Subject: Robot teaching stations, framework tender

Dear design office,

We buy equipment for the state's vocational colleges. We are preparing a framework tender for 800 teaching stations a year: a six-axis collaborative robot arm with wrist camera and gripper, on a wheeled workbench. Students stand beside it without a fence, so ISO 10218-1 and ISO/TS 15066 apply.

The arm must handle 12 kg at the tool face, gripper included, at 1300 mm reach. It should repeat within 0.1 mm and turn every joint at 100°/s or more. The gripper should open to 40 mm. Our existing tools need an ISO 9409-1-50-4-M6 face. No cable may run along the outside of the arm. Protection is IP54, at 0 to 50 °C.

Stations move between rooms, through clear openings of 1100 mm and in lifts that allow 350 kg for a station without its cabinet. In use the station stands free on uneven floors, not bolted down. The worktop must then measure at least 1400 x 1600 mm overall (corners may be missing), 750 to 950 mm above the floor. Any part that overhangs the frame must carry 500 N at its middle. Fixtures are clamped all over the top with our stock of M8 nuts for 10 mm slots.

The control cabinet is a separate lot. It measures 500 x 400 mm and is 250 mm high, and it must travel inside the bench. It supplies 48 V DC through a 30 A fuse; the arm should average 300 W.

Bids are scored mainly on price, with a ceiling of EUR 24,000 per station without the cabinet. The remaining points go to repair: a college technician should be able to exchange one joint on site within half a day.

Kind regards,
Equipment Procurement, Vocational Colleges

# The design

## What 12 kg at 1300 mm asks of the shoulder

The links are 636.1 and 557.9 mm long, and the last wrist axis lies 106 mm further out: 1300 mm together. The load alone puts 12 x 9.81 x 1.3 = 153 N m on the shoulder. With the arm's own weight I estimate 290 N m there and 129 N m at the elbow.

The upper arm and the forearm lie side by side, 131.5 mm apart. Near the elbow their radii are 56 and 45 mm, which leaves about 30 mm between them, so the elbow can fold to 166°. A forked elbow would put both links in one plane, and they would meet much earlier.

## Six joints from three sizes

Price decides this. Each joint is a complete module, and there are three sizes: one for base and shoulder, one for the elbow, one for the three wrist axes. The base axis lifts nothing, but its bearing takes the shoulder's torque as a tilting moment, so it shares that module.

A planetary gear would be cheaper. With three arc minutes of backlash, though, the tool would move 1300 x 0.00087 = 1.1 mm, against 0.1 mm allowed. I take strain wave reducers with built-in crossed roller bearings. The flexspline is held and the circular spline drives, so the ratios are 121 and 101.

At 75 % efficiency the frameless motors give:
- Base and shoulder: 3.2 x 121 x 0.75 = 290 N m, against the shoulder's estimated 290. The reducer is rated at 137 N m, with a peak of 353.
- Elbow: 1.8 x 101 x 0.75 = 136 N m against 129. The reducer is rated at 67, with a peak of 157.
- Wrists: 0.42 x 101 x 0.75 = 32 N m. A load centred on the tool face asks 12 x 9.81 x 0.155 = 18 N m at the first wrist axis, plus the wrist's own weight. The reducer is rated at 24. A 10.9 kg part held out level in the gripper's fingers, 140 mm beyond the face, asks 10.9 x 9.81 x 0.275 = 29 N m. With the gripper's and the wrist's own weight that is more than the motor gives.

So full load at full reach is a peak duty for shoulder and elbow, not a continuous one. Larger reducers would cure that, at more weight and cost in every arm.

The links are lightly stressed. The upper arm's narrowest part is 108 mm across with a 4.5 mm wall, a section modulus of 36,400 mm³. It sees 16 MPa at the 590 N m at which the shoulder's brake slips.

## Holding the arm when the power goes

A spring-applied disc brake for 4.9 N m, with two faces at 22.5 mm mean radius and friction of 0.4, needs 270 N of clamping force, and its coil must overcome all of that. Instead, a four-toothed ratchet rides on the motor shaft between two lined discs, and a small spring lifts a pin into its way. A solenoid that holds only 5 N keeps the pin down.

The clutch slips at 0.4 x 270 N x 45 mm = 4.9 N m, or 590 N m at the shoulder. That is twice the static load. The price is a drop: up to a quarter motor turn, 90 / 121 = 0.74°, is 17 mm at full reach from the shoulder alone, and the elbow can add 10 mm. That could trap a hand under the load, so before release the brakes of shoulder and elbow must catch a standing arm within a few millimetres, and still catch one that moves at full speed. More teeth alone won't do: twelve would leave the pin gaps of 0.6 ms at full speed, in which its spring lifts it less than 0.1 mm.

The 12 V, 2 W coil has 72 ohms. Left on 48 V it would take 32 W, and six would use 192 of the 300 W. The drive therefore gives a 30 ms pulse and then a quarter of the time.

## Links that a technician can part

A skirt slips over a spigot, a dowel clocks it, and radial countersunk screws draw the faces together. A rubber band covers the screws. There are twelve M5 at the shoulder, ten M4 at the elbow and eight M3 at the wrist. Outside flanges with axial bolts would need a larger diameter and leave heads standing out.

## Wires through the middle

Every joint has a hollow tube, 22 mm in bore at the large joints and 12 mm at the wrists. Loose flexible wires twist inside it, and every joint has its own drive board. Five AWG 18 wires a pole reach the elbow. Its board feeds the wrists through a 10 A fuse and four AWG 22 wires a pole. The gripper's short lead goes to a socket on the hand and never crosses a joint. Two cable ties sit on the forearm.

Face O-rings keep the grease in. Felt wipers, foam gaskets and the bands close the outside.

## A worktop that passes the door

A fixed top of the required size cannot pass 1100 mm. Loose tables would have to be levelled to the bench each time. So a leaf 515 mm long folds down at front and rear, and a 270 mm wing at each end. Folded, they stand 97 mm off the 800 mm frame: 994 mm in all.

Clamping everywhere suggests a T-slot table. In 25 mm cast iron the 2.28 m² of top would weigh about 410 kg, over the lift's limit by itself. Hollow aluminium planks, 45 x 270 mm with slots every 45 mm, weigh about 157 kg.

A leaf weighs some 41 kg. With 500 N on it, its two bought folding consoles carry 92 kg of their rated 100. Each strut takes 902 N x 226 / (2 x 91) = 1.1 kN. Two angles under each leaf carry its middle planks.

The arm stands in a recess one plank wide, on a 20 mm plate screwed directly to two frame rails 225 mm apart. The brake's slipping moment becomes 590 / 0.225 = 2.6 kN on three M8 screws, and none of it passes through the planks.

## Standing free

The station weighs about 289 kg. With 12 kg on the arm, its weight resists tipping over the front pads with 2950 N x 0.32 m = 945 N m. The arm at full reach and a loaded leaf tip it with 290 + 500 x 0.34 = 460 N m. Castors with screw-down pads level the bench and take it off its wheels.

## Processes for 800 a year

The joint housings add up to 4800 a year in three sizes, which pays for gravity dies. Each room widens behind its spigot, so it needs a sand core. The barrels have draft, and machined faces carry 1.5 mm of stock. The upper arm and the elbow ball, 800 each, are sand cast. The forearm is nearly straight and is turned from tube without any casting tool. Caps and trims are moulded. Frame and top are stock profile, sawn and tapped. Reducers, motors, bearings, gripper, camera, consoles and castors are bought.

## Building and exchanging

Each joint is built as a module; its cap goes on last, over the plugged looms. The bench is built first, then the arm from the base outward, with each loom laid before the next joint goes on. Plugs do not fit through the tubes, so contacts pass bare and get their housing afterwards. A technician needs a contact extractor to exchange a joint.

## Check against the brief

- **12 kg at 1300 mm:** not shown, with nothing in hand at the shoulder's motor: 290 N m against an estimated 290, and at the elbow 136 against 129. The load's acceleration must be added, and stronger motors fitted if these fall short. At full reach shoulder and elbow run at about twice their reducers' rated torque. A heavy part in the gripper must hang straight down, to spare the first wrist axis. For rated life a cycle should average about 8 kg at 700 mm, and the controller must limit acceleration at full load. The buyer has yet to accept these limits; otherwise reducers and wrist motors must grow.
- **Repeatability 0.1 mm:** to be tested.
- **Speed:** met, with 120°/s at base and shoulder and 180°/s elsewhere. At 100°/s the windings make at most 44 x 100 / 120 = 37 V of the 48.
- **Gripper opening:** met, 50 mm.
- **Tool face:** met: four M6 and a 6 mm pin hole on a 50 mm circle, boss 63 mm, recess 31.5 mm.
- **Safety standards:** missed as long as the arm can drop 17 + 10 = 27 mm onto a hand when the power goes. The rest is to be tested. There are no torque sensors, so contact must be read from motor current. The gripper's 185 N exceeds the 140 N that ISO/TS 15066 allows on a hand, so its force must be limited. There are no hard stops, and the controller must keep the links off the worktop.
- **No cable along the arm:** met; only the gripper's short lead loops outside, at the hand.
- **IP54, 0 to 50 °C:** to be tested.
- **Opening of 1100 mm:** met at 994 mm, with the arm folded over the bench.
- **350 kg:** met on the estimate of 289 kg.
- **Worktop:** met, 1621 x 1841 mm and 845 mm high.
- **500 N on overhangs:** to be tested. The consoles' rating covers it, with 8 kg in hand at the leaves. Hooks 3 mm thick would see an estimated 325 MPa, close to the 355 MPa at which their steel yields. They are therefore 5 mm thick, for 325 x 3 / 5 = 195 MPa, and the maker has to fit longer pins. A load test still comes first.
- **Standing free and level:** met at rest; emergency stops to be tested.
- **Slot nuts:** met on every plank; the recess has none.
- **Cabinet:** the bay is 740 mm wide, 710 mm deep and 317 mm high, so it fits. Its holders aren't in the model yet. The 3 mm shelf is to be tested under its weight.
- **48 V, 30 A:** to be tested. All six joints at rated torque and full speed draw an estimated 28 A, but shoulder and elbow may need twice that torque, so the controller must limit the power. The 300 W average is to be tested. Two more 48 V rails of 1.6 A, a safety relay, a contactor and a brake chopper must be asked of the cabinet's lot.
- **EUR 24,000:** not costed. Three joint sizes, stock profile, bought consoles and the ratchet brake serve it.
- **Joint exchange in half a day:** to be tested.

Other weak spots are the looms, which twist close to their limit at the ends of travel, and the elbow's output flange, estimated at 75 MPa. Polished 6061-T6 has a handbook fatigue strength of about 97. If the flange cracks, forearm and load fall, so it is turned from 7075-T6, with about 159. Thickening the 4 mm floor of its groove would not help the 3.3 mm wall beside it, which may see 75 x (4/3.3)² = 110 MPa. The 159 is for polished bars, so the wall must be worked out with its notch, and thickened if it falls short. The looms need a life test at full twist, and less travel if wires break. The first shoulder castings should be sectioned for pores. The reducers' bore fits and the sensor footprints need the suppliers' drawings before ordering.

## What could still come down on a student

The model that follows does not yet have brakes that catch a standing arm within a few millimetres. They need a finer ratchet, and either a pin quick enough for its gaps or a motor that is slowed before the pin rises. Which of the two works has to be found out by design and trial. Until then the arm can't be released, because a hand may be under the load.

design.py (build123d, millimetres) builds the pieces and their assembly, and ends with product, the parts list, where each made piece names the folder of its shop programs. Its other words: bodies: what moves as one, the first standing still; joins: how the copies of a body hold; joints: a tree, each at 0 in the pose drawn; stops: copies that meet at the end of a range; loops: pins that close a linkage; couples: gears, screws, belts and cables; followers: pushed along until they touch; springs: their two ends; order: each copy with the way it comes from, and how far; show: about six seconds of the product at work; carries: the load of its use; yearly: how many are made in a year; spec: the ratings, loads, sizes and flows of such a product; drives: what moves each axis; tools: tool points with their payload; harnesses: wires and cables with their ends, holds and runs, cut to length; tolerances: datums, sizes and fits that matter, by piece. Part 1 of 5:

FILE: design.py
"""Six-axis collaborative arm, 12 kg at 1300 mm, with wrist camera and gripper, on a wheeled profile bench."""
import functools
import math
from collections import defaultdict
from dataclasses import dataclass
from types import SimpleNamespace as Sizes

from build123d import *


# ---------------------------------------------------------------- axes
SHOULDER_HEIGHT = 165.2
UPPER_ARM = 636.1
FOREARM = 557.9
UPPER_ARM_OFFSET = 181.8
FOREARM_OFFSET = 131.5
WRIST_OFFSET = 106
TOOL_OFFSET = 113.2
TRAVEL = (270, 180, 166, 180, 180, 270)  # each way from the upright arm; on this bench the controller must keep the links off the top
POSE = (0, 0.5, 96, -1.5, 90, 0)

# ---------------------------------------------------------------- fits and threads
FIT = 0.05  # play of a pilot, off the shaft
BOND = 0.04  # gap of a bonded seat
PRESS = 0.03
PIN_PRESS = 0.02  # holes of pressed pins are reamed that much under size
PILOT = 0.01  # play of the pilots that centre the motor shaft in its reducer
DRAW = 0.1  # a spigot's threads lie that much nearer its shoulder than the skirt's cones, so the screws draw the faces together
SPRING_IN = 0.2  # wave springs have the free height in their names, and are drawn only that far into what they press on
SEAT = 0.01  # interference of a pressed bearing ring
BAND_GRIP = 0.2  # a seam band is drawn and cut as it lies in its groove; a maker's tube is 3% under size
LEAD_IN = 0.5
STOCK = 1.5  # on the machined faces of castings
PITCH = {2: 0.4, 3: 0.5, 4: 0.7, 5: 0.8, 6: 1, 8: 1.25, 10: 1.5, 12: 1.75}
CLEAR = {2: 2.4, 3: 3.4, 4: 4.5, 5: 5.5, 6: 6.6, 8: 9, 10: 11, 12: 13}
HEAD = {3: 5.5, 4: 7, 5: 8.5, 6: 10, 8: 13, 10: 16, 12: 18}  # ISO 4762
BUTTON_HEAD = {3: 5.7, 5: 9.5, 8: 14}  # ISO 7380
KEY = {3: 2.5, 4: 3, 5: 4, 6: 5, 8: 6, 10: 8, 12: 10}
SUNK_HEAD = 2.24  # ISO 10642, in diameters
SUNK_BELOW = 0.15


# ---------------------------------------------------------------- couplings between links
def coupling(**given):
    """A skirt of radius r over a spigot; a dowel in the shoulder clocks it, and its radial screws lie under a rubber band, behind a bright rim."""
    c = Sizes(**given)
    c.groove_r = c.r - c.band_t
    c.band_end = c.rim + c.band_w
    c.screw_z = c.rim + c.band_w / 2
    c.socket = c.length + 0.5
    c.key_r = (c.spigot_r + c.groove_r) / 2 + 0.2
    c.key_l = 2 * c.key + 2
    return c


# Spigots, dowels and screws
SHOULDER_COUPLING = coupling(name="Shoulder", r=75, rim=5, band_w=13, band_t=1, spigot_r=69, bore_r=61, length=16.5, screw=5, screw_l=12, screws=12, key=3)
ELBOW_COUPLING = coupling(name="Elbow", r=58, rim=4.5, band_w=10, band_t=0.8, spigot_r=53, bore_r=47, length=14, screw=4, screw_l=10, screws=10, key=2)
FOREARM_COUPLING = coupling(name="Forearm", r=45, rim=1.5, band_w=10, band_t=0.8, spigot_r=40, bore_r=34, length=14, screw=4, screw_l=10, screws=10, key=2)
WRIST_COUPLING = coupling(name="Wrist", r=43, rim=2.5, band_w=7.3, band_t=0.6, spigot_r=39, bore_r=34, length=9.7, screw=3, screw_l=8, screws=8, key=2)
KEY_ANGLE = 180
ODD_SCREW = 2  # degrees by which one screw stands out of step, so that a flange fits one way only

# ---------------------------------------------------------------- brake, encoders and boards
# Heights are measured from the housing's deck.
# The ratchet rides on the motor shaft between two lined discs, which a wave spring presses together against a retaining ring.
RATCHET_Z, RATCHET_T, RATCHET_TEETH, TOOTH_W, TOOTH_FLANK, TOOTH_ROOT_R, TOOTH_TIP_R = 8.5, 2, 4, 4, 18, 4, 1
LINING_T, LINING_GRIP, DISC_T, DISC_PLAY, FLAT_DEPTH = 0.5, 0.4, 1.2, 0.1, 1
CLIP_T, CLIP_W, CLIP_GROOVE, CLUTCH_SQUEEZE = 0.8, 2.5, 0.6, 3.5
LOWER_DISC_Z, UPPER_DISC_Z = RATCHET_Z - LINING_T - DISC_T, RATCHET_Z + RATCHET_T + LINING_T
CLIP_Z = UPPER_DISC_Z + DISC_T
# The catch pin is guided below and above the ratchet. Its shoulder runs 1.2 under the teeth, and stands level with their top when lifted.
CATCH_D, STEM_D, CATCH_PLAY, CATCH_Z, CATCH_TOP, STEM_TOP, PLUG_T = 10, 4, 0.1, 1.5, 7.3, 15.3, 1
STEM_ROOT_R = 1  # the stem takes the ratchet's blow when the power fails at speed
SPRING_D, SPRING_WIRE, SPRING_COILS, SPRING_FREE, SPRING_L = 4.5, 0.3, 7, 12.5, 4.5  # 0.8 N set, 1.3 N released
LEVER_T, LEVER_W, LEVER_ARM, PUSH_ARM, NOSE_R, HUMP_R, EYE_R, LEVER_SLOT = 2, 2, 8, 5, 1.5, 1.9, 2.5, 2.5
BRACKET_W, BRACKET_FOOT, BRACKET_H, BRACKET_ARM, PIVOT_D = 12, 7, 19, 5, 2
# The plunger needs 1.2 N at the start of its stroke, where a pulse of 48 V gives 4 N, and 2 N at home, where 2 W hold 5 N.
SOLENOID_D, SOLENOID_L, SOLENOID_STROKE, SOLENOID_NOSE, SOLENOID_PITCH, NOSE_L = 13, 20, 2, 8, 0.75, 4
PLUNGER_D, ARMATURE_D, ARMATURE_L, ARMATURE_Z, RELEASE_PIN = 2.5, 6, 10, BRACKET_H + 3, 3
LIFT = SOLENOID_STROKE * LEVER_ARM / PUSH_ARM
PIVOT_Z, LEVER_TILT = CATCH_TOP + NOSE_R + LIFT / 2, math.degrees(math.asin(LIFT / 2 / LEVER_ARM))
HUB_Z, SHAFT_END, HUB_STEP, HUB_TOP, SET_SCREW_L = 13.1, 17, 17.7, 21.7, 6
CODE_DISC_T, OUTPUT_RING_Z, MAGNET_T = 0.5, 23.6, 2.5
TUBE_END, TUBE_PITCH, NUT_RELIEF = OUTPUT_RING_Z + MAGNET_T, 0.75, 1.2
BOARD_T, LOWER_STANDOFF, UPPER_STANDOFF, STANDOFF_AF, STUD_L = 1.6, 20, 8, 5, 6
DRIVE_BOARD_Z = LOWER_STANDOFF + BOARD_T + UPPER_STANDOFF
POST_ANGLES = (60, 120, 240, 300)
CAP_ANGLES = (30, 150, 270)
LOOM_ANGLE, MOTOR_ANGLE, SOLENOID_ANGLE, ENCODER_ANGLE, FLAT_ANGLES, WRIST_PLUG_AT = 90, 0, 195, 158, (90, 270), (2, -15)
MOTOR_PLUG_X, PLUG_PEG_X, PLUG_PEG_Y, PLUG_PEG_D, THERMISTOR_PLUG_AT = 26.5, 3.2, 8, 3, (47.5, 15)  # on the large board: Mega-Fit 2 x 2 with its pegs, and JST SH
BRACKET_ANGLES = (-15, 15)  # of its screws, from the solenoid
# Under the large drive board's transistors a block leads their heat into the housing.
SINK_X, SINK_L, SINK_W, SINK_SCREW_R, SINK_SCREW_L, GAP_PAD_L, GAP_PAD_T = 35, 15, 35, 47, 30, 10, 1
SINK_H = DRIVE_BOARD_Z - GAP_PAD_T
GROMMET_RIM, GROMMET_LIP, TOOL_LOOM_D = 1, 1.2, 3
# The nets of each plug, from pin 1
LARGE_BUS_NETS = ("+48V",) * 5 + ("+48V_SAFE", "CANH", "VIDEO_P") + ("GND",) * 5 + ("+48V_AUX", "CANL", "VIDEO_N")  # Mini-Fit 2 x 8
SMALL_BUS_NETS = ("+48V",) * 4 + ("GND", "GND", "+48V_SAFE", "+48V_AUX", "CANH", "CANL", "GND", "GND", "VIDEO_P", "VIDEO_N")  # JST PHD 2 x 7
TOOL_BUS_NETS = ("-", *SMALL_BUS_NETS[7:])  # JST PHD 2 x 4
CAMERA_NETS = ("+24V_CAMERA", "GND", "VIDEO_P", "VIDEO_N")
MOTOR_NETS, BRAKE_NETS, THERMISTOR_NETS = ("U", "V", "W"), ("+48V_SAFE", "BRAKE"), ("T_MOTOR", "GND")
ENCODER_NETS = ("+3V3", "SCK", "GND", "MOSI", "MISO", "CS_ANGLE", "CS_MEMORY", "ENC_A", "ENC_B", "ENC_I")
DIGITAL_NETS, ANALOGUE_NETS = ("+24V_D", "DI0", "DI1", "DI2", "DO0", "DO1", "DO2", "GND"), ("+24V_A", "DI3", "DO3", "AI", "GND")
LAMP_NETS = ("+5V", "GND")
BUTTON_NETS = (("FREE", "GND"), ("POINT", "GND"))


def rear_end(**given):
    """What sits behind the motor, round a shaft end of radius seat_r."""
    k = Sizes(**given)
    k.hub_r = k.seat_r + 1
    k.foot_r, k.collar_screw_r, k.collar_r = k.tube_r + 1, k.tube_r + 3.5, k.tube_r + 6.5
    k.bush_l = k.tube_bore_r + 3
    k.tip_r = k.seat_r + 7
    k.magnet_r = k.tube_r + 3.5  # the output's ring is wide, for a strong field along its rim
    k.clutch_z = LOWER_DISC_Z - k.wave_l - DISC_T
    k.tooth_r = k.catch_r - STEM_D / 2 - 0.8
    k.solenoid_r = k.catch_r + 7
    k.pivot_r = k.solenoid_r + PUSH_ARM
    k.post_r = k.sleeve_r + 2.5
    k.board_r = k.post_r + 4
    k.notch_r = k.sleeve_r - 3
    k.loom_r = k.board_r - 3
    return k


LARGE = rear_end(
    name="Large", seat_r=19, disc_r=25, lining_r=20, sleeve_r=46.5, tube_r=12.5, tube_bore_r=11, bearing="6705",
    wave_r=24, wave_w=4, wave_l=5, waves=5, wave_turns=4, catch_r=35, back_r=51, foot_l=33, bracket_screw_r=49, bracket_screw=4, bracket_screw_l=16,
    sink_angles=(-13, 13), lead_slot=12, lead_r=47, bus_r=27, bus_nets=LARGE_BUS_NETS, grommet_hole=18, edge_hole=10, loom_d=6.9, arch_z=67, arch_l=65, edge_l=70)
SMALL = rear_end(
    name="Small", seat_r=12, disc_r=16.5, lining_r=12.5, sleeve_r=31, tube_r=7.5, tube_bore_r=6, bearing="6702",
    wave_r=16, wave_w=3, wave_l=3, waves=4, wave_turns=3, catch_r=24, back_r=38, foot_l=24, bracket_screw_r=35.5, bracket_screw=3, bracket_screw_l=12,
    sink_angles=(), lead_slot=8, lead_r=28, bus_r=19, bus_nets=SMALL_BUS_NETS, grommet_hole=12, edge_hole=8, loom_d=4.6, arch_z=48.5, arch_l=38, edge_l=43)

# ---------------------------------------------------------------- joints in three sizes
BEARINGS = {"6702": (15, 21, 4), "6705": (25, 32, 4), "6804": (20, 32, 7), "6805": (25, 37, 7), "6807": (35, 47, 7), "6808": (40, 52, 7), "6809": (45, 58, 7)}
BEARING_W = 7
WASHER_T, WASHER_FREE, WASHER_SHEET = 1.4, 2.5, 0.4  # wave washer: fitted and free height, and its strip
GEAR_SCREWS = 12
RIB_W, BRACKET_RIB_W = 7, 9
BRIM_STEP = 1.5  # centres the bearing plate in the flexspline's brim
HUB_ROOT_R, SKIRT_ROOT_R = 2, 1  # in the output flange's groove, whose floor the arm's tilting moment bends both ways
BAND_LIP, BAND_LIP_IN, RUNNING_GAP = 0.6, 0.2, 0.8  # a lip on the output flange keeps the band off the turning housing
# The cable tube carries the output's magnet. Its collar is screwed flat on the flange's boss, and a bush rounds its mouth for the loom.
TUBE_BOSS, COLLAR_T, COLLAR_SCREW, COLLAR_SCREW_L, COLLAR_SCREWS = 4.5, 1.5, 2, 5, 3
MOUTH_Z = -TUBE_BOSS - COLLAR_T
MOUTH_R, MOUTH_SINK, MOUTH_WALL, MOUTH_PRESS = 2, 1.5, 0.8, 0.08
# The rear bearing locates the motor shaft both ways: its outer ring lies between a lip and a retaining ring, its inner ring between a step and the wave generator.
RING_BOSS, RING_PLAY, LIP_W, ABUTMENT_W, ABUTMENT_H = 3, 0.05, 2, 1.5, 0.7
O_RING_CORD, O_RING_GROOVE, O_RING_DEPTH = 1.5, 2.1, 1.15  # face seals inside both screw circles of the reducer: 23% squeeze, 73% fill
CAP_WALL, CAP_DISH, CAP_NOTCH_D = 2, 0.7, 7
TRIM_LIP, TRIM_LIP_H, TRIM_PLAY = 1.2, 2, 0.2
PEG_ROWS, PEGS_IN_ROW, PEG_STEP = (42, 120, 222, 300), 4, 6  # the angle at which each row starts
PEG_W, PEG_T, PEG_L, PEG_PLAY = 1.9, 1.7, 3.2, 0.3  # they seat the trim in the housing's mouth
GASKET_W, GASKET_T, GASKET_GAP = 3.2, 1.5, 1  # foam under the trim, squeezed by a third
WIPER_T, WIPER_GAP = 1, 0.8  # felt in the running gap, squeezed by a fifth


def joint_size(**given):
    """A joint along z, from the output's shoulder at 0 to the cap; its branch points to +y at height a, and ends b from the axis."""
    s = Sizes(**given)
    s.b = round(s.offset - s.a, 1)  # two like joints, coupled, stand that offset apart
    s.front = s.coupling.band_end + BAND_LIP + RUNNING_GAP
    s.flange_top = s.coupling.socket + s.web
    s.hub_r = s.coupling.bore_r - 1.2
    s.heads_r, s.heads_z = s.output_circle / 2 - HEAD[s.screw] / 2 - 1, s.screw + 0.3
    s.lip_r = s.coupling.groove_r - 0.8
    s.step_r = s.lip_r - WIPER_GAP
    s.ring_z = s.gear_z + s.spline_t + 2
    s.brim_z = s.ring_z + s.ring_t
    s.plate_z = s.brim_z + s.brim_t
    s.seat = s.plate_z + s.plate_t
    s.web_top = s.ring_z + s.gear_screw_l + 0.5
    s.bearing_z = s.seat - s.seal_w - 1 - BEARING_W
    s.boss_z = s.bearing_z - RING_BOSS
    s.winding_z = s.seat + 1.5
    s.stack_z = s.winding_z + (s.winding_l - s.stack_l) / 2
    s.winding_r = s.stator_r - s.stator_rim
    s.deck = s.winding_z + s.winding_l + 0.5
    s.washer_z = s.gear_z - BEARING_W - WASHER_T
    s.rim_high = s.a + s.coupling.r + s.blend + 0.5
    s.trim_high = s.rim_high + 2
    s.notch = s.top - CAP_WALL - s.post_l - s.deck
    return s


# At full reach with 12 kg the second joint holds 290 N m and the third 129; at 75% in the gear their motors give 290 and 136 without end.
# That is twice the reducers' rated torque, as in arms of this class: for their rated life a cycle over the bench averages 8 kg at 700 mm (126 and 63 N m).
# The clutches slip at 4.9, 2.5 and 0.64 N m: twice what the laden arm asks, and at the joints 590, 250 and 65 N m, under the gears' momentary 686, 284 and 110.
# At full speed the windings make 44, 42 and 30 V.
SHOULDER = joint_size(
    name="Shoulder", coupling=SHOULDER_COUPLING, rear=LARGE, r=78.5, a=96.8, offset=UPPER_ARM_OFFSET, top=192, rim_low=119, trim_low=143, draft=3.2, blend=6.5, crown=7, cap_r=66.5,
    cap_angles=(45, 135, 225, 315), pegs=(21, 141, 201, 321),
    cap_rib_r=61, throat=2, flare_l=9, brim_o_ring=115, spline_o_ring=85,
    wall=5, web=5, post_l=80, plate_t=5.5, shaft_bore_r=16.5, front_bearing="6808", rear_bearing="6809", seal=(55, 63), seal_w=5, cam_press=0.04,
    gear=32, ratio=120, gear_r=71, gear_z=11.5, cup_r=40.6, spline_r=55, spline_t=14, ring_t=24, brim_t=4,
    screw=5, gear_circle=132, gear_screw_l=45, output_circle=100, output_screws=16, output_screw_l=16,
    stator_r=42.5, stator_rim=2.2, stack_l=32, winding_l=43, gap_r=31.5, rotor_bore_r=25.5, washer_waves=4, wave_t=0.5, wave_newtons=270,
    motor_torque=3.2, amps=15, rated=137, peak=353, speed=120, gear_grams=(960, 760, 440, 330, 330), motor_grams=(405, 205, 266))
ELBOW = joint_size(
    name="Elbow", coupling=ELBOW_COUPLING, rear=LARGE, r=60.5, a=75.5, offset=143.5, top=154, rim_low=92, trim_low=110, draft=2.4, blend=7, crown=6, cap_r=51.2,
    cap_angles=CAP_ANGLES, pegs=PEG_ROWS,
    cap_rib_r=0, throat=3, flare_l=14, brim_o_ring=90, spline_o_ring=67,
    wall=4, web=4, post_l=70, plate_t=4, shaft_bore_r=14.5, front_bearing="6807", rear_bearing="6808", seal=(45, 52), seal_w=4, cam_press=0.04,
    gear=25, ratio=100, gear_r=55, gear_z=11, cup_r=31.8, spline_r=42.5, spline_t=10, ring_t=19, brim_t=3,
    screw=4, gear_circle=102, gear_screw_l=35, output_circle=77, output_screws=16, output_screw_l=16,
    stator_r=42.5, stator_rim=2.2, stack_l=17, winding_l=27, gap_r=31.5, rotor_bore_r=20, washer_waves=4, wave_t=0.4, wave_newtons=138,
    motor_torque=1.8, amps=11, rated=67, peak=157, speed=180, gear_grams=(470, 350, 180, 150, 160), motor_grams=(215, 145, 225))
WRIST = joint_size(
    name="Wrist", coupling=WRIST_COUPLING, rear=SMALL, r=45, a=56, offset=WRIST_OFFSET, top=117, rim_low=66, trim_low=78, draft=1, blend=5, crown=4, cap_r=37.5,
    cap_angles=CAP_ANGLES, pegs=PEG_ROWS,
    cap_rib_r=0, throat=3, flare_l=10.8, brim_o_ring=65, spline_o_ring=45,
    wall=3.6, web=2.8, post_l=48, plate_t=3.5, shaft_bore_r=8.5, front_bearing="6804", rear_bearing="6805", seal=(28, 35), seal_w=4, cam_press=PRESS,
    gear=17, ratio=100, gear_r=40, gear_z=7.5, cup_r=21.6, spline_r=30, spline_t=7, ring_t=15, brim_t=3,
    screw=3, gear_circle=74, gear_screw_l=30, output_circle=54, output_screws=16, output_screw_l=10,
    stator_r=25, stator_rim=1.6, stack_l=14, winding_l=22, gap_r=17.5, rotor_bore_r=13, washer_waves=3, wave_t=0.3, wave_newtons=55,
    motor_torque=0.42, amps=3.6, rated=24, peak=54, speed=180, gear_grams=(210, 160, 70, 80, 70), motor_grams=(69, 43, 49))
AIR_GAP, CUP_WALL = 0.6, 0.5

# ---------------------------------------------------------------- base and links
BASE_H = SHOULDER_HEIGHT - SHOULDER.a
FOOT_R, FOOT_H, BASE_NECK = 105, 7, 6
BASE_WALL = 7
FOOT_CIRCLE, FOOT_BOLT, POCKET_D, SPOT_D, POCKET_Z, POCKET_BLEND = 180, 10, 40, 22, 14, 1.5
POCKET_R = (FOOT_CIRCLE - SPOT_D + POCKET_D) / 2 - POCKET_BLEND - 0.2
FOOT_ANGLES = (45, 135, 225, 315)
DOWEL_D, DOWEL_L, DOWEL_R, DOWEL_ANGLES = 6, 16, 94, (126, 306)
BASE_TURN = -45  # the gland looks along the base's own x
GLAND_X, GLAND_Z, GLAND_THREAD, GLAND_PITCH, GLAND_AF, GLAND_L, GLAND_PAD, SUPPLY_D = 96, 34, 20, 1.5, 24, 40, 34, 12
UPPER_TUBE_L = UPPER_ARM - SHOULDER.b - ELBOW.b
UPPER_TUBE_ROWS = ((66.5, 45), (58.5, 95), (55, 200), (54, 300), (55.8, 400))  # radius, height
LINK_WALL = 4.5
BALL_NECK = FOREARM_OFFSET - ELBOW.a
BALL_R, BALL_BRANCH, BALL_ROOT_R, BALL_BLEND = 53, 64, 50, 5
FORE_TUBE_L = FOREARM - BALL_BRANCH - WRIST.b
FORE_TUBE_BORE_R = 38.5
STRAPS, STRAP_W, STRAP_T = (96, 394), 5, 1.2  # along the forearm tube

# ---------------------------------------------------------------- end module, camera and gripper: z = 0 at the sixth output, the tool toward -z
TOOL_Z = WRIST.a - TOOL_OFFSET
MODULE_TOP_R, MODULE_R, MODULE_Z, LIGHT_H, LIGHT_T = WRIST_COUPLING.r, 40, -42, 6, 2
LEDGE_R, LEDGE_Z, MODULE_CIRCLE, MODULE_SCREWS, PILOT_H = 30, -30, 70, 8, 2
ISO_BOSS_D, ISO_RECESS_D, ISO_CIRCLE, ISO_THREAD, ISO_PIN, ISO_DEPTH = 63, 31.5, 50, 6, 6, 6  # ISO 9409-1-50-4-M6
ISO_ANGLES, ISO_PIN_ANGLE = (45, 135, 225, 315), 90
TOOL_BOARD_R, TOOL_POST_R, TOOL_POST_ANGLES, TOOL_STANDOFF, TOOL_PLUG_R = 28.5, 24, (22.5, 157.5, 292.5), 6, 19
TOOL_POCKET_Z, TOOL_POST_Z, TOOL_POST_SEAT = -41, -43, 7  # the posts stand low, so that the board's lamps look straight into the light ring
TOOL_BOARD_Z = TOOL_POST_Z + TOOL_STANDOFF
LAMP_WINDOW_D, LAMP_WINDOW_R, LAMP_WINDOW_Z, LAMP_WINDOW_H = 24, 41.2, -40.5, 3.5  # a slot that widens outward before each lamp
P_CLIP_D, P_CLIP_T, P_CLIP_W, P_CLIP_REACH = TOOL_LOOM_D, 0.8, 6, 6  # holds the bus
FITTING_Z, FITTING_R, FITTING_THREAD, FITTING_PITCH, FITTING_D, FITTING_L = -17, 39.5, 8, 0.75, 11, 9
BUTTON_ANGLES, SOCKET_ANGLES = (335, 205), (62, 118)
NECK_Y, NECK_W, NECK_T, NECK_TOP, NECK_LOW = -38.5, 30, 14, -14, -34
NECK_HOLE_Z, NECK_HOLE, NECK_SCREW_X, NECK_SCREW_Z, NECK_RELIEF, SHELF_END = -20, 7, 8, -25, 3, -100
POD_Y, POD_SEAM, POD_WALL = -76, -40, 2
POD_GASKET_W, POD_GASKET_T, POD_GASKET_GAP = 3, 1, 0.7  # closed-cell foam between the shells
# A foam saddle lies over the carrier's neck, and the cover's tapered opening squeezes it; half widths at the seam and at the top, and the top
SADDLE, NECK_OPENING, SADDLE_T = (19, 17.5, NECK_TOP + 3), (18, 16.6, NECK_TOP + 2.1), 6
POD_ROWS = ((POD_SEAM, 66, 60), (-22, 63, 57), (0, 56, 51))  # height, width, depth
NOSE_ROWS = ((POD_SEAM - POD_GASKET_GAP, *POD_ROWS[0][1:]), (-80, 62, 56), (-111.6, 55, 52))
POD_EDGE, NOSE_EDGE, POD_CORNER = 12, 3, 0.36
WINDOW_HOLE, WINDOW_D, WINDOW_T = 29, 32, 1.5
CAMERA_W, CAMERA_L, LENS_D, LENS_L, CAMERA_SCREW_X, CAMERA_POST_R, CAMERA_POST_L = 29, 38, 18, 27, 10, 19.5, 60
CAMERA_POST_D, COVER_POST_Y, COVER_POST_L, COVER_BOSS_D = 8, POD_Y - 8, 30, 8
CAMERA_LEAD_D, CAMERA_PLUG_AT = 2.5, (-4, -17)
BUSH_BORE, BUSH_D, BUSH_L = CAMERA_LEAD_D, 7.6, 19  # seals the camera's lead in the neck
LAMP_BOARD_R, LAMP_HOLE_R, LAMP_R, LAMP_PLUG_R = 23.3, 10, 13, 16
GRIPPER_R, ADAPTER_T, GRIPPER_CIRCLE, GRIPPER_ANGLES = 37.5, 13, 63, (20, 160, 200, 340)
GRIPPER_Z = TOOL_Z - ADAPTER_T
GRIPPER_ROWS = ((GRIPPER_R, -24), (30, -40), (27.5, -52), (31, -64), (36, -76))  # radius, height
GRIPPER_L, GRIPPER_T, GRIPPER_LUG = 97, 46, 8
JAW_W, JAW_T, JAW_H, JAW_TRAVEL, RACK_W, RACK_H, RACK_REACH = 15, 20, 15, 25, 18, 6, 9
PINION_R, PINION_SHAFT_R, PINION_L, JAW_SLOT = 4, 2.5, 16, 14
FINGER_W, FINGER_T, FINGER_L, TANG_W, TANG_H, FINGER_SCREW_X = 12, 18, 31, 6, 12, 4.5
FINGER_PAD_T = 1.5
CHEEK_SCREWS, CHEEK_SCREW_D = ((-19, -78), (19, -78), (-9, -52), (9, -52)), 5
LEAD_ANGLE, LEAD_RISE, LEAD_D, SLEEVE_L = 32, 35, 5, 9

# ---------------------------------------------------------------- bench: slot 10 on a 45 grid
GRID, SLOT_W, SLOT_LIP, SLOT_ROOM, SLOT_DEPTH, CORE_D, PROFILE_R = 45, 10.1, 6, 20, 12.5, 10.2, 3
CORNER_VOID, PLANK_VOID = 7.5, 24
PLANK_CELLS = 6
PLANK_W = PLANK_CELLS * GRID
FRAME_X, FRAME_Y, CASTOR_H, FRAME_TOP = 4 * PLANK_W, 800, 105, 800
LEG_X, LEG_Y = (FRAME_X - GRID) / 2, (FRAME_Y - GRID) / 2
LONG_RAIL, SHORT_RAIL, LEG_L = FRAME_X - 2 * GRID, FRAME_Y - 2 * GRID, FRAME_TOP - CASTOR_H
BOTTOM_Z, SHELF_Z, APRON_Z, TOP_Z = LEVELS = (CASTOR_H + GRID / 2, 302.5, 667.5, FRAME_TOP - GRID / 2)
BAY_X, POST_L = 267.5, APRON_Z - SHELF_Z - GRID
PLINTH_H, APRON_H = SHELF_Z - BOTTOM_Z - GRID, TOP_Z - APRON_Z - GRID
BEARER_X = PLANK_W + GRID / 2
CORE_THREAD, CORE_THREAD_L, ACCESS_D = 12, 27, 8
PANEL_T, PANEL_IN, SHELF_T, SHELF_LAP = 9.5, (11.8, 12.1), 3, 12  # 3/8 inch board, and how far it reaches into the slots at its ends and edges
SHELF_X, SHELF_Y = LONG_RAIL + 2 * SHELF_LAP, SHORT_RAIL + 2 * SHELF_LAP
PARTITION_H = POST_L - SHELF_T - 0.5
# The holders of the control box and its handset go under these screws, and are left out with the box
BAY_SCREWS = tuple((side * x, z) for x, z in ((75, 95), (75, -102), (45, -135)) for side in (-1, 1))
PLINTH_SCREWS = ((210, -27), (210, 27))
LEAF_L, LEAF_GAP, RECESS_L = 515, 0.5, 470
STUB_PLANK_L = (FRAME_Y - RECESS_L) / 2
PLANK_X = tuple((i - 1.5) * PLANK_W for i in range(4))
PLANK_BOLT_X = tuple(x + side * (PLANK_W - GRID) / 2 for x in PLANK_X for side in (-1, 1))
PLANK_SCREW_X = (-1.5 * GRID, 1.5 * GRID)  # from the plank's middle
FLANGE_HEAD_D, FLANGE_HEAD_T = 17.8, 1.5  # ISO 7380-2 M8
STRIP_H, STRIP_T, STRIP_DROP = 36, 5, 8
TIE_L, TIE_W, TIE_T, TIE_Y = 706, 40, 5, (60, 330)  # two angles under each leaf
TIE_SCREW_X = tuple((i - 2.5) * 3 * GRID for i in range(6))
ROBOT_X, PLATE_X, PLATE_Y, PLATE_T = PLANK_X[3], 266, 240, 20
PLATE_SCREWS = tuple((x, y) for x in (BEARER_X - ROBOT_X, LEG_X - ROBOT_X) for y in (-100, 0, 100))
EARTH_X, EARTH_Y, EARTH_LUG_T = -70, -105, 1  # on the robot's plate
CASTOR_PLATE, CASTOR_HOLES, CASTOR_PLATE_T, CASTOR_R, CASTOR_TRAIL = 96, 70, 10, 52, 12
PAD_X, WHEEL_X, WHEEL_D, WHEEL_W, AXLE_R, ADJUSTER_Z, SPINDLE_R, SWIVEL_H = -20, 36, 58, 28, 5, 60, 6, 13
NUT_L, NUT_W, NUT_T, NUT_RIB = 20, 19, 5.5, 5
EDGE_BREAK = 0.3

# ---------------------------------------------------------------- folding consoles: x out from the frame, z = 0 under the leaf
# The arm hinges on a wall channel. The strut's pin runs in a slot of the arm, and a hook drops over it when the leaf is level.
LEAF_CONSOLE_X, WING_CONSOLE_Y, FOLD = 382.5, 245, 90
BACKING_W, BACKING_H, BACKING_T, BACKING_SCREW_Y = 100, 154, 10, 35
BACKING_Z = (TOP_Z + APRON_Z) / 2 - FRAME_TOP
CONSOLE_T, LATCH_T, CONSOLE_PLAY, ARM_W, ARM_H = 3, 5, 0.2, 40, 32  # the latch's hooks carry the strut's thrust
CHANNEL_W = ARM_W - 2 * (CONSOLE_T + CONSOLE_PLAY)
STRUT_W, STRUT_H, KEY_HOLE_D = CHANNEL_W - 2 * (CONSOLE_T + CONSOLE_PLAY), 16, 17
HINGE_X, HINGE_DROP = 32, 20  # a folded leaf hangs their sum from the frame, which its tie bars clear
CHEEK_R = HINGE_DROP - CONSOLE_T  # the folded arm's web lies on the cheeks
CHANNEL_END, CHANNEL_LIP, CHEEK_RUN = -150, 12, 22
CHANNEL_SCREW_Z, WELD_NUT_D, WELD_NUT_H = (-42, -138), 14, 6.5
RIVET_D, RIVET_PLAY, RIVET_HEAD_D, RIVET_HEAD_H = 8, 0.1, 14, 2
LATCH_PIVOT, LATCH_LIFT, LATCH_STUD_R, LATCH_STUD_D = (-45, -3), 9, 22, 5  # from the strut's pin: lower than it, so that the load draws the hook shut
LATCH_OUTLINE = ((-54, 6), (-54, -12), (-25, -14), (10, -35), (40, -35), (40, -26), (-5, -13), (-4, -2), (7, -2), (18, 5), (5, 11), (-12, 12))  # its ramp lifts it over the rising pin
LATCH_PAD_X, LATCH_PAD_Z = LATCH_OUTLINE[3]
LATCH_PAD_L = LATCH_OUTLINE[4][0] - LATCH_PAD_X


def console_size(**given):
    """The strut's foot lies rise under the hinge; its pin stands at locked_x under a level leaf, and at folded_x on a hanging one."""
    c = Sizes(**given)
    c.foot_z = -HINGE_DROP - c.rise
    c.slope = math.degrees(math.asin(c.rise / c.strut_l))
    c.locked_x, c.folded_x = HINGE_X + math.sqrt(c.strut_l ** 2 - c.rise ** 2), HINGE_X + c.rise + c.strut_l
    return c


LEAF_CONSOLE = console_size(name="Leaf", length=475, rise=95, strut_l=330, screw_x=(1.5 * GRID, 9.5 * GRID), grams=(390, 1010, 420, 180))
WING_CONSOLE = console_size(name="Wing", length=265, rise=45, strut_l=170, screw_x=(1.5 * GRID, 5.5 * GRID), grams=(325, 545, 220, 180))
LEAF_LOAD = 500

# ================================================================ modelling helpers
UP = (Align.CENTER, Align.CENTER, Align.MIN)
DOWN = (Align.CENTER, Align.CENTER, Align.MAX)
AXIAL = Plane((0, 0, 0), x_dir=(0, -1, 0), z_dir=(-1, 0, 0))  # radius across, z up
TURN_OVER = Rot(180, 0, 0)


def polar(r, angle, z=0):
    return Vector(r * math.cos(math.radians(angle)), r * math.sin(math.radians(angle)), z)


def evenly(count, start=0):
    return [start + 360 * i / count for i in range(count)]


def facing_up(r, angles, z):
    return [Rot(0, 0, angle) * Pos(r, 0, z) for angle in angles]


def facing_down(r, angles, z):
    return [place * TURN_OVER for place in facing_up(r, angles, z)]


def facing_out(r, angles, z):
    return [place * Rot(0, 90, 0) for place in facing_up(r, angles, z)]


def half_section(points, plane=AXIAL):
    with BuildSketch(plane) as section:
        with BuildLine():
            Polyline(*points, close=True)
        make_face()
    return section.sketch


def ring_outline(inner, outer, low, high, edge=0.0):
    if not edge:
        return [(inner, low), (outer, low), (outer, high), (inner, high)]
    outside = [(outer - edge, low), (outer, low + edge), (outer, high - edge), (outer - edge, high)]
    return outside + ([(inner + edge, high), (inner, high - edge), (inner, low + edge), (inner + edge, low)] if inner else [(0, high), (0, low)])


def circles_at(piece, z):
    """The round edges at a height, from the axis outward."""
    return piece.edges().filter_by(GeomType.CIRCLE).filter_by_position(Axis.Z, z - 0.01, z + 0.01).sort_by(SortBy.RADIUS)


@dataclass
class Holes:
    """Like holes. Each place is a mouth, with its z out of the metal."""
    places: list
    d: float
    depth: float
    thread: float = 0  # tapped length
    pitch: float = 0  # if not coarse
    sink: float = 0  # diameter of the countersink
    counter: tuple = ()  # diameter and depth of the counterbore
    reamed: bool = False

    @property
    def drill(self):
        return round(self.d - (self.pitch or PITCH[self.d]) - 0.001, 1) if self.thread else self.d


def bore(*patterns):
    """Cuts the holes from the part that is being built."""
    above = 0.1
    for holes in patterns:
        with Locations(*[mouth * Pos(0, 0, above) for mouth in holes.places]):
            if holes.thread < holes.depth:
                Cylinder(holes.drill / 2, holes.depth + above, align=DOWN, mode=Mode.SUBTRACT)
            if holes.thread:
                Cylinder(holes.d / 2, holes.thread + above, align=DOWN, mode=Mode.SUBTRACT)
            if holes.sink:
                Cone(holes.d / 4, holes.sink / 2 + above, holes.sink / 2 + above - holes.d / 4, align=DOWN, mode=Mode.SUBTRACT)
            if holes.counter:
                Cylinder(holes.counter[0] / 2, holes.counter[1] + above, align=DOWN, mode=Mode.SUBTRACT)


def turned(outline, *patterns):
    with BuildPart() as piece:
        revolve(half_section(outline), Axis.Z)
        bore(*patterns)
    return piece.part


# ================================================================ couplings
def coupling_angles(c):
    return evenly(c.screws, 180 / c.screws)


def spigot_outline(c):
    r = c.spigot_r - FIT / 2
    return [(0, 0), (r, 0), (r, c.length - LEAD_IN), (r - LEAD_IN, c.length), (0, c.length)]


def socket_outline(c):
    return [(0, 0), (c.spigot_r + LEAD_IN, 0), (c.spigot_r, LEAD_IN), (c.spigot_r, c.socket), (0, c.socket)]


def spigot_holes(c, at=Location()):
    through = c.spigot_r - c.bore_r + 2
    return Holes([at * p for p in facing_out(c.spigot_r, coupling_angles(c), c.screw_z - DRAW)], c.screw, through, thread=through)


def skirt_holes(c, at=Location()):
    places = [at * p for p in facing_out(c.groove_r, coupling_angles(c), c.screw_z)]
    return Holes(places, CLEAR[c.screw], c.groove_r - c.spigot_r + 1, sink=SUNK_HEAD * c.screw + 2 * SUNK_BELOW)


def key_seat(c, at=Location()):
    """The dowel stands out of the shoulder by its diameter."""
    return Holes([at * p for p in facing_up(c.key_r, (KEY_ANGLE,), 0)], c.key - PIN_PRESS / 2, c.key_l - c.key + 0.5, reamed=True)


def key_hole(c, at=Location()):
    return Holes([at * p for p in facing_down(c.key_r, (KEY_ANGLE,), 0)], c.key + 0.1, c.key + 0.3)


def make_band(c):
    return turned(ring_outline(c.groove_r - BAND_GRIP, c.r, c.rim, c.band_end))


# ================================================================ joint housing, trim and cap
def branch(s):
    return Plane((0, s.b, s.a), x_dir=(1, 0, 0), z_dir=(0, 1, 0)).location


def slant(s, low, high, lift=0.0):
    """The plane of a seam that is low opposite the branch, and high above it."""
    return Plane((0, 0, (low + high) / 2 + lift), x_dir=(1, 0, 0), z_dir=(0, low - high, 2 * s.r))


def rim_plane(s):
    return slant(s, s.rim_low, s.rim_high).offset(-GASKET_GAP)


def barrel_r(s, z):
    """The barrel is drafted toward the cap, and curves in to the output."""
    run, full, lean = s.rim_low - z, s.rim_low - s.front, math.tan(math.radians(s.draft))
    return s.r + lean * run - (s.r + lean * full - s.coupling.r) * (max(run, 0) / full) ** 2


def barrel_section(s, wall, low, high):
    point = lambda z: (barrel_r(s, z) - wall, z)
    with BuildSketch(AXIAL) as section:
        with BuildLine():
            side = Line(point(high), point(s.rim_low))
            TangentArc(side @ 1, point(low), tangent=side % 1)
            Polyline(point(low), (0, low), (0, high), point(high))
        make_face()
    return section.sketch


@functools.cache
def housing_skin(s_name):
    """Barrel and branch with their blend, longer than the housing at all three ends."""
    s = JOINT_SIZES[s_name]
    with BuildPart() as skin:
        revolve(barrel_section(s, 0, s.front - 10, s.top), Axis.Z)
        with BuildSketch(Plane((0, 0, s.a), x_dir=(0, 0, -1), z_dir=(0, 1, 0))):
            Circle(s.coupling.r)
        extrude(amount=s.b + 10)
        fillet(skin.edges().filter_by(GeomType.BSPLINE), s.blend)
    return skin.part


def housing_room(s, past=5):
    """The cored room, which runs past the three mouths."""
    c, flare = s.coupling, s.coupling.r - s.wall - s.coupling.bore_r
    with BuildPart() as room:
        revolve(barrel_section(s, s.wall, s.seat, s.rim_high + past), Axis.Z)
        neck = [(0, c.length + past), (c.bore_r, c.length + past), (c.bore_r, -s.throat), (c.bore_r + flare, -s.throat - s.flare_l), (c.bore_r + flare, 10 - s.b), (0, 10 - s.b)]
        add(branch(s) * turned(neck))
        web = [(0, 0), (c.r, 0), (c.r, s.web_top), (s.rear.sleeve_r, s.web_top), (s.rear.sleeve_r, s.deck + STOCK), (0, s.deck + STOCK)]
        revolve(half_section(web), Axis.Z, mode=Mode.SUBTRACT)
        with BuildSketch(Plane.XY.offset(s.seat)):
            for angles, start, width in ((POST_ANGLES + s.rear.sink_angles, 0, RIB_W), (s.cap_angles, s.cap_rib_r, RIB_W), ([SOLENOID_ANGLE + angle for angle in BRACKET_ANGLES], 0, BRACKET_RIB_W)):
                with Locations(*facing_up(start, angles, 0)):
                    Rectangle(c.r - 0.4 - start, width, align=(Align.MIN, Align.CENTER))
        extrude(amount=s.deck + STOCK - s.seat, mode=Mode.SUBTRACT)
        gear, motor = s.gear_r - STOCK, s.winding_r - STOCK
        revolve(half_section([(0, s.front - past), (gear, s.front - past), (gear, s.seat - STOCK), (motor, s.seat - STOCK), (motor, s.deck + 3), (0, s.deck + 3)]), Axis.Z)
    return room.part


def housing_bores(s):
    """Radius and end of each bore, from the output's side."""
    return [(s.lip_r, s.flange_top + 0.5), (s.gear_r, s.seat), (s.stator_r + BOND / 2, s.stack_z + s.stack_l), (s.winding_r + 0.5, s.deck + 0.5)]


def gear_angles():
    return evenly(GEAR_SCREWS, 180 / GEAR_SCREWS)


def gear_holes(s):
    through = s.web_top - s.seat + 2
    return Holes(facing_down(s.gear_circle / 2, gear_angles(), s.seat), s.screw, through, thread=through)


def deck_r(s):
    return barrel_r(s, s.rim_high) - s.wall - 0.4


def deck_holes(s):
    k, depth = s.rear, s.rear.bracket_screw_l - BRACKET_FOOT + 1.2
    posts = facing_up(k.post_r, POST_ANGLES, s.deck) + facing_up(s.cap_r, s.cap_angles, s.deck) + facing_up(SINK_SCREW_R, k.sink_angles, s.deck)
    bracket = [Rot(0, 0, SOLENOID_ANGLE) * p for p in facing_up(k.bracket_screw_r, BRACKET_ANGLES, s.deck)]
    return [Holes(posts, 3, STUD_L + 3, thread=STUD_L + 1), Holes(bracket, k.bracket_screw, depth + 2, thread=depth)]


def make_housing(s):
    with BuildPart() as housing:
        add(housing_skin(s.name))
        split(bisect_by=Plane.XY.offset(s.front), keep=Keep.TOP)
        split(bisect_by=rim_plane(s), keep=Keep.BOTTOM)
        split(bisect_by=Plane(branch(s)), keep=Keep.BOTTOM)
        add(branch(s) * turned(spigot_outline(s.coupling)))
        add(housing_room(s), mode=Mode.SUBTRACT)
        for r, end in housing_bores(s):
            Cylinder(r, end, align=UP, mode=Mode.SUBTRACT)
        for r, mouth in ((s.gear_r, s.flange_top + 0.5), (s.stator_r, s.seat)):
            with Locations((0, 0, mouth)):
                Cone(r + LEAD_IN, r - LEAD_IN, 2 * LEAD_IN, align=UP, mode=Mode.SUBTRACT)
        with Locations((0, 0, s.deck)):  # deck for the brake and the posts
            Cylinder(deck_r(s), STOCK + 1, align=UP, mode=Mode.SUBTRACT)
        with Locations((s.rear.sleeve_r + 1, 0, s.stack_z + s.stack_l + 0.5)):  # way out for the motor leads
            Box(s.rear.sleeve_r / 2, s.rear.lead_slot, 15, align=(Align.MAX, Align.CENTER, Align.MIN), mode=Mode.SUBTRACT)
        bore(gear_holes(s), *deck_holes(s), spigot_holes(s.coupling, branch(s)), key_seat(s.coupling, branch(s)))
    return housing.part


def sleeve(s, outer, inner, low, high):
    """Part of the drafted barrel, from outer to inner under the skin (None: solid), between two planes."""
    ends = (s.rim_low - 40, s.top + 40)
    cone = lambda z: s.r - (z - s.rim_low) * math.tan(math.radians(s.draft))
    with BuildPart() as ring:
        revolve(half_section([(cone(z) - outer, z) for z in ends] + [(0 if inner is None else cone(z) - inner, z) for z in ends[::-1]]), Axis.Z)
        split(bisect_by=low, keep=Keep.TOP)
        split(bisect_by=high, keep=Keep.BOTTOM)
    return ring.part


def trim_pegs(s):
    """Ribs inside the trim, each ending in a peg."""
    rim, under = slant(s, s.rim_low, s.rim_high), s.wall + PEG_PLAY
    angles = [first + PEG_STEP * i for first in s.pegs for i in range(PEGS_IN_ROW)]
    feet = [(angle, rim.origin.Z + polar(s.r - under, angle).Y * (s.rim_high - s.rim_low) / (2 * s.r)) for angle in angles]
    with BuildPart() as pegs:
        with BuildSketch(*[Rot(0, 0, angle) * Pos(s.r - under, 0, z - 5) for angle, z in feet]):
            Rectangle(16, PEG_W)
        extrude(amount=32, taper=-0.6)
        add(sleeve(s, CAP_WALL + 1, under + PEG_T + 0.2, rim, slant(s, s.trim_low, s.trim_high, TRIM_LIP_H)), mode=Mode.INTERSECT)
        with BuildSketch(*[Rot(0, 0, angle) * Pos(barrel_r(s, z) - under - PEG_T / 2, 0, z + 1.5) * TURN_OVER for angle, z in feet]):
            Rectangle(PEG_T, PEG_W)
        extrude(amount=PEG_L + 1.5, taper=1.5)
    return pegs.part


def make_trim(s):
    rim, inner = slant(s, s.rim_low, s.rim_high), CAP_WALL + TRIM_PLAY + TRIM_LIP
    with BuildPart() as trim:
        add(sleeve(s, 0, inner, rim, slant(s, s.trim_low, s.trim_high, TRIM_LIP_H)))
        add(sleeve(s, -1, CAP_WALL + TRIM_PLAY, slant(s, s.trim_low, s.trim_high), Plane.XY.offset(s.top)), mode=Mode.SUBTRACT)  # a lap under the cap keeps splashes out
        add(trim_pegs(s))
    return trim.part


def gasket_ellipse(s):
    """Half axes of the slanted rim, a little inside its edge, and its middle along the slope."""
    slope, lean = (s.rim_high - s.rim_low) / (2 * s.r), math.tan(math.radians(s.draft))
    r, stretch = barrel_r(s, (s.rim_low + s.rim_high) / 2) - 0.35, math.hypot(1, slope)
    return r, r * stretch, -r * stretch * slope * lean


def make_cap_gasket(s):
    across, along, _ = gasket_ellipse(s)
    with BuildPart() as gasket:
        with BuildSketch():
            Ellipse(across, along)
            Ellipse(across - GASKET_W, along - GASKET_W, mode=Mode.SUBTRACT)
        extrude(amount=GASKET_T)
    return gasket.part

def cap_body(s, wall=0.0):
    """The cap as a solid, or the room under a wall; it reaches down past the seam."""
    top, dish_r = s.top - wall, s.cap_r - CAP_NOTCH_D
    with BuildPart() as body:
        with BuildSketch(AXIAL) as section:
            with BuildLine():
                Polyline((0, s.rim_low), (s.r - wall, s.rim_low), (barrel_r(s, top) - wall, top), (dish_r, top), (dish_r - 2, top - CAP_DISH), (0, top - CAP_DISH), close=True)
            make_face()
            fillet(section.vertices().group_by(Axis.Y)[-1].sort_by(Axis.X)[-1], s.crown - wall)
        revolve(axis=Axis.Z)
        with BuildSketch(Plane.XY.offset(top - s.notch)):
            with Locations(*facing_up(s.cap_r + 10, s.cap_angles, 0)):
                SlotCenterToCenter(20, CAP_NOTCH_D + 2 * wall)
        extrude(amount=s.notch + 1, taper=-2, mode=Mode.SUBTRACT)
    return body.part


def make_cap(s):
    with BuildPart() as cap:
        add(cap_body(s))
        split(bisect_by=slant(s, s.trim_low, s.trim_high), keep=Keep.TOP)
        add(cap_body(s, CAP_WALL), mode=Mode.SUBTRACT)
        bore(Holes(facing_up(s.cap_r, s.cap_angles, s.top - s.notch), CLEAR[3], CAP_WALL))
    return cap.part


JOINT_SIZES = {s.name: s for s in (SHOULDER, ELBOW, WRIST)}


# ================================================================ drive train
def flange_outline(s):
    c, e, tube = s.coupling, LEAD_IN, s.rear.foot_r
    seat, floor, lip = BEARINGS[s.front_bearing][1] / 2, s.washer_z, c.band_end + BAND_LIP
    outside = [(s.rear.collar_r + e, -TUBE_BOSS), (seat + 3, -2.5), (seat + 3, 0), (c.r - e, 0), (c.r, e), (c.r, c.screw_z), (c.r - BAND_LIP_IN, c.screw_z), (c.r - BAND_LIP_IN, lip),
               (s.step_r, lip), (s.step_r, s.flange_top - e), (s.step_r - e, s.flange_top)]
    inside = [(s.spline_r + e, s.flange_top), (s.spline_r, s.flange_top - e), (s.spline_r, s.gear_z), (seat + e, s.gear_z), (seat, s.gear_z - e), (seat, floor),
              (seat - 2.5, floor), (seat - 2.5, floor - 0.5), (tube + 0.3, floor - 0.5), (tube, floor - 0.8), (tube, 0.3 - TUBE_BOSS), (tube + 0.3, -TUBE_BOSS)]
    return outside + inside


def output_holes(s):
    return Holes(facing_down(s.output_circle / 2, evenly(s.output_screws), s.heads_z), CLEAR[s.screw], s.gear_z - s.heads_z)


def collar_threads(s):
    """Blind where the flange's floor is thick enough."""
    floor, needed = s.washer_z - 0.5 + TUBE_BOSS, COLLAR_SCREW_L - COLLAR_T + 0.7
    depth, thread = (needed + 1.2, needed) if floor > needed else (floor + 1, floor + 1)
    return Holes(facing_down(s.rear.collar_screw_r, evenly(COLLAR_SCREWS), -TUBE_BOSS), COLLAR_SCREW, depth, thread=thread)


def o_ring_groove(size):
    """Inner and outer radius; the ring lies against the outer wall."""
    outer = size / 2 + O_RING_CORD
    return outer - O_RING_GROOVE, outer


def make_output_flange(s):
    c = s.coupling
    with BuildPart() as flange:
        revolve(half_section(flange_outline(s)), Axis.Z)
        groove = [(s.heads_r, 0), *socket_outline(c)[1:-1], (s.hub_r, c.socket), (s.hub_r, s.heads_z), (s.heads_r, s.heads_z)]
        revolve(half_section(groove), Axis.Z, mode=Mode.SUBTRACT)  # takes the spigot and the screw heads
        fillet(circles_at(flange, c.socket)[0], HUB_ROOT_R)
        fillet(circles_at(flange, c.socket)[1], SKIRT_ROOT_R)
        revolve(half_section(ring_outline(c.groove_r, c.r + 1, c.rim, c.band_end)), Axis.Z, mode=Mode.SUBTRACT)
        revolve(half_section(ring_outline(*o_ring_groove(s.spline_o_ring), s.gear_z - O_RING_DEPTH, s.gear_z)), Axis.Z, mode=Mode.SUBTRACT)
        bore(output_holes(s), collar_threads(s), skirt_holes(c), key_hole(c))
    return flange.part


def make_wiper(s):
    return turned(ring_outline(s.step_r + BOND / 2, s.step_r + WIPER_T, s.coupling.band_end + BAND_LIP, s.flange_top - LEAD_IN))


def plate_outline(s):
    e, r, boss, pilot, low = LEAD_IN, s.gear_r - FIT / 2, s.cup_r - CUP_WALL - 0.8, s.spline_r - PILOT / 2, s.plate_z - BRIM_STEP
    seat, seal = (BEARINGS[s.rear_bearing][1] - SEAT) / 2, s.seal[1] / 2
    lip = max(s.seal[0] / 2 + 0.5, BEARINGS[s.rear_bearing][1] / 2 - LIP_W)
    return [(boss - e, s.boss_z), (boss, s.boss_z + e), (boss, low), (pilot - 0.3, low), (pilot, low + 0.3), (pilot, s.plate_z), (r, s.plate_z), (r, s.seat - 0.3), (r - 0.3, s.seat),
            (seal + e, s.seat), (seal, s.seat - e), (seal, s.seat - s.seal_w), (lip, s.seat - s.seal_w), (lip, s.bearing_z + BEARING_W),
            (seat, s.bearing_z + BEARING_W), (seat, s.boss_z + e), (seat + e, s.boss_z)]


def plate_groove(s):
    """Radius and ends of the groove for the bearing's retaining ring."""
    return BEARINGS[s.rear_bearing][1] / 2 + CLIP_GROOVE, s.bearing_z - CLIP_T - RING_PLAY, s.bearing_z + RING_PLAY


def make_bearing_ring(s):
    r = plate_groove(s)[0]
    return turned(ring_outline(r - CLIP_W, r, 0, CLIP_T))


def gear_clearance(s, top, depth):
    return Holes(facing_up(s.gear_circle / 2, gear_angles(), top), CLEAR[s.screw], depth)


def make_bearing_plate(s):
    r, low, high = plate_groove(s)
    with BuildPart() as plate:
        revolve(half_section(plate_outline(s)), Axis.Z)
        revolve(half_section(ring_outline(0, r, low, high)), Axis.Z, mode=Mode.SUBTRACT)
        revolve(half_section(ring_outline(*o_ring_groove(s.brim_o_ring), s.plate_z, s.plate_z + O_RING_DEPTH)), Axis.Z, mode=Mode.SUBTRACT)
        bore(gear_clearance(s, s.seat, s.plate_t))
    return plate.part


def cam_seat_r(s):
    return BEARINGS[s.front_bearing][0] / 2 + 1.5


def shaft_seats(s):
    """Radius and ends of the ground seats: front bearing, wave generator (a press fit in its H7 bore, which carries drive and brake), rear bearing and seal."""
    front, rear = ((BEARINGS[kind][0] + SEAT) / 2 for kind in (s.front_bearing, s.rear_bearing))
    ends = (s.gear_z - BEARING_W, s.gear_z, s.bearing_z + 0.3, s.bearing_z + BEARING_W, s.stack_z)
    return list(zip((front, cam_seat_r(s) + s.cam_press / 2, rear, s.seal[0] / 2), ends, ends[1:]))


def shaft_outline(s, stock=0.0):
    e, k = LEAD_IN, s.rear
    (front, start), (cam, _), (rear, step), (collar, stop) = ((r + stock, low) for r, low, _ in shaft_seats(s))
    clutch, end = s.deck + k.clutch_z, s.deck + SHAFT_END
    rotor, rotor_end, neck = s.rotor_bore_r - BOND / 2, s.stack_z + s.stack_l + 1, k.seat_r + 1
    tail = [(rotor, rotor_end - e), (rotor - e, rotor_end), (neck, rotor_end), (neck, clutch)] if rotor > neck else [(rotor, clutch - 0.3), (rotor - 0.3, clutch)]
    abutment = BEARINGS[s.rear_bearing][0] / 2 + ABUTMENT_W  # it bears on the inner ring alone
    track = stop + ABUTMENT_H * (collar - e > abutment)
    relief = [(abutment, stop), (abutment, track)] * (track > stop)
    return [(s.shaft_bore_r, start), (front - e, start), (front, start + e), (front, s.gear_z), (cam - e, s.gear_z), (cam, s.gear_z + e), (cam, step),
            (rear - e, step), (rear, step + e), (rear, stop), *relief, (collar - e, track), (collar, track + e), (collar, s.stack_z), (rotor, s.stack_z), *tail,
            (k.seat_r - BOND / 2, clutch), (k.seat_r - BOND / 2, end - e), (k.seat_r - e, end), (s.shaft_bore_r, end)]


def clip_groove(s):
    """Radius and ends of the retaining ring's groove."""
    return s.rear.seat_r - CLIP_GROOVE, s.deck + CLIP_Z - 0.1, s.deck + CLIP_Z + CLIP_T


def make_motor_shaft(s):
    k, (r, low, high) = s.rear, clip_groove(s)
    with BuildPart() as shaft:
        revolve(half_section(shaft_outline(s)), Axis.Z)
        revolve(half_section(ring_outline(r, k.seat_r, low, high)), Axis.Z, mode=Mode.SUBTRACT)
        with Locations(*facing_up(k.seat_r - FLAT_DEPTH, FLAT_ANGLES, s.deck + k.clutch_z)):  # flats that drive the brake discs and the encoder hub
            Box(5, 2 * k.seat_r, SHAFT_END, align=(Align.MIN, Align.CENTER, Align.MIN), mode=Mode.SUBTRACT)
    return shaft.part


def cable_tube_outline(s):
    k, e = s.rear, 0.4
    foot, body, floor, step, end = k.foot_r - PILOT / 2, k.tube_r + 0.5, s.washer_z - 0.5, s.deck + HUB_STEP, s.deck + TUBE_END
    return [(k.collar_r - e, MOUTH_Z), (k.collar_r, MOUTH_Z + e), (k.collar_r, -TUBE_BOSS), (foot, -TUBE_BOSS), (foot, floor), (body, floor + 1), (body, step), (k.tube_r, step),
            (k.tube_r, end - e), (k.tube_r - e, end), (k.tube_bore_r + e, end), (k.tube_bore_r, end - e), (k.tube_bore_r, MOUTH_Z + MOUTH_SINK), (k.tube_bore_r + MOUTH_SINK, MOUTH_Z)]


def collar_holes(k):
    return Holes(facing_down(k.collar_screw_r, evenly(COLLAR_SCREWS), MOUTH_Z), CLEAR[COLLAR_SCREW], COLLAR_T + 1, sink=SUNK_HEAD * COLLAR_SCREW + 2 * SUNK_BELOW)


def make_cable_tube(s):
    return turned(cable_tube_outline(s), collar_holes(s.rear))


def mouth_bush_outline(k):
    """Its mouth, the last corner, is rounded."""
    r, inner = k.tube_bore_r + MOUTH_PRESS / 2, k.tube_bore_r - MOUTH_WALL
    rim = k.tube_bore_r + MOUTH_SINK - 0.2
    return [(rim, 0), (rim, 0.2), (r, MOUTH_SINK - MOUTH_PRESS / 2), (r, k.bush_l - 0.6), (r - 0.2, k.bush_l), (inner + 0.3, k.bush_l), (inner, k.bush_l - 1.5), (inner, 0)]


def make_mouth_bush(k):
    with BuildPart() as bush:
        revolve(half_section(mouth_bush_outline(k)), Axis.Z)
        fillet(bush.edges().filter_by(GeomType.CIRCLE).group_by(Axis.Z)[0].sort_by(SortBy.RADIUS)[0], MOUTH_R)
    return bush.part


def raceway(s, play):
    r, z, half = s.spline_r + 0.5 + play, s.ring_z + s.ring_t / 2, s.ring_t / 6
    return [(r, z - half), (r + half, z), (r, z + half)]


def make_output_bearing_outer(s):
    r, inner = s.gear_r - FIT / 2, s.spline_r + 0.5 + FIT
    outline = [(inner, s.brim_z), (r, s.brim_z), (r, s.ring_z), (inner, s.ring_z), *raceway(s, FIT)]
    return turned(outline, gear_clearance(s, s.brim_z, s.ring_t))


def make_output_bearing_inner(s):
    low, high, r = s.gear_z + s.spline_t, s.brim_z - 0.5, s.spline_r + 0.5
    return turned([(s.cup_r + 1, high), (s.cup_r + 1, low), (r, low), *raceway(s, 0), (r, high)])


def spline_holes(s):
    return Holes(facing_down(s.output_circle / 2, evenly(s.output_screws), s.gear_z), s.screw, s.spline_t, thread=s.spline_t)


def make_circular_spline(s):
    return turned(ring_outline(s.cup_r + 0.2, s.spline_r - PILOT / 2, s.gear_z, s.gear_z + s.spline_t, 0.4), spline_holes(s))


def make_flexspline(s):
    r, inner, low = s.gear_r - FIT / 2, s.cup_r - CUP_WALL, s.gear_z + 1
    outline = [(inner, low), (s.cup_r, low), (s.cup_r, s.brim_z), (r, s.brim_z), (r, s.plate_z), (s.spline_r, s.plate_z), (s.spline_r, s.brim_z + CUP_WALL), (inner, s.brim_z + CUP_WALL)]
    return turned(outline, gear_clearance(s, s.plate_z, s.brim_t))
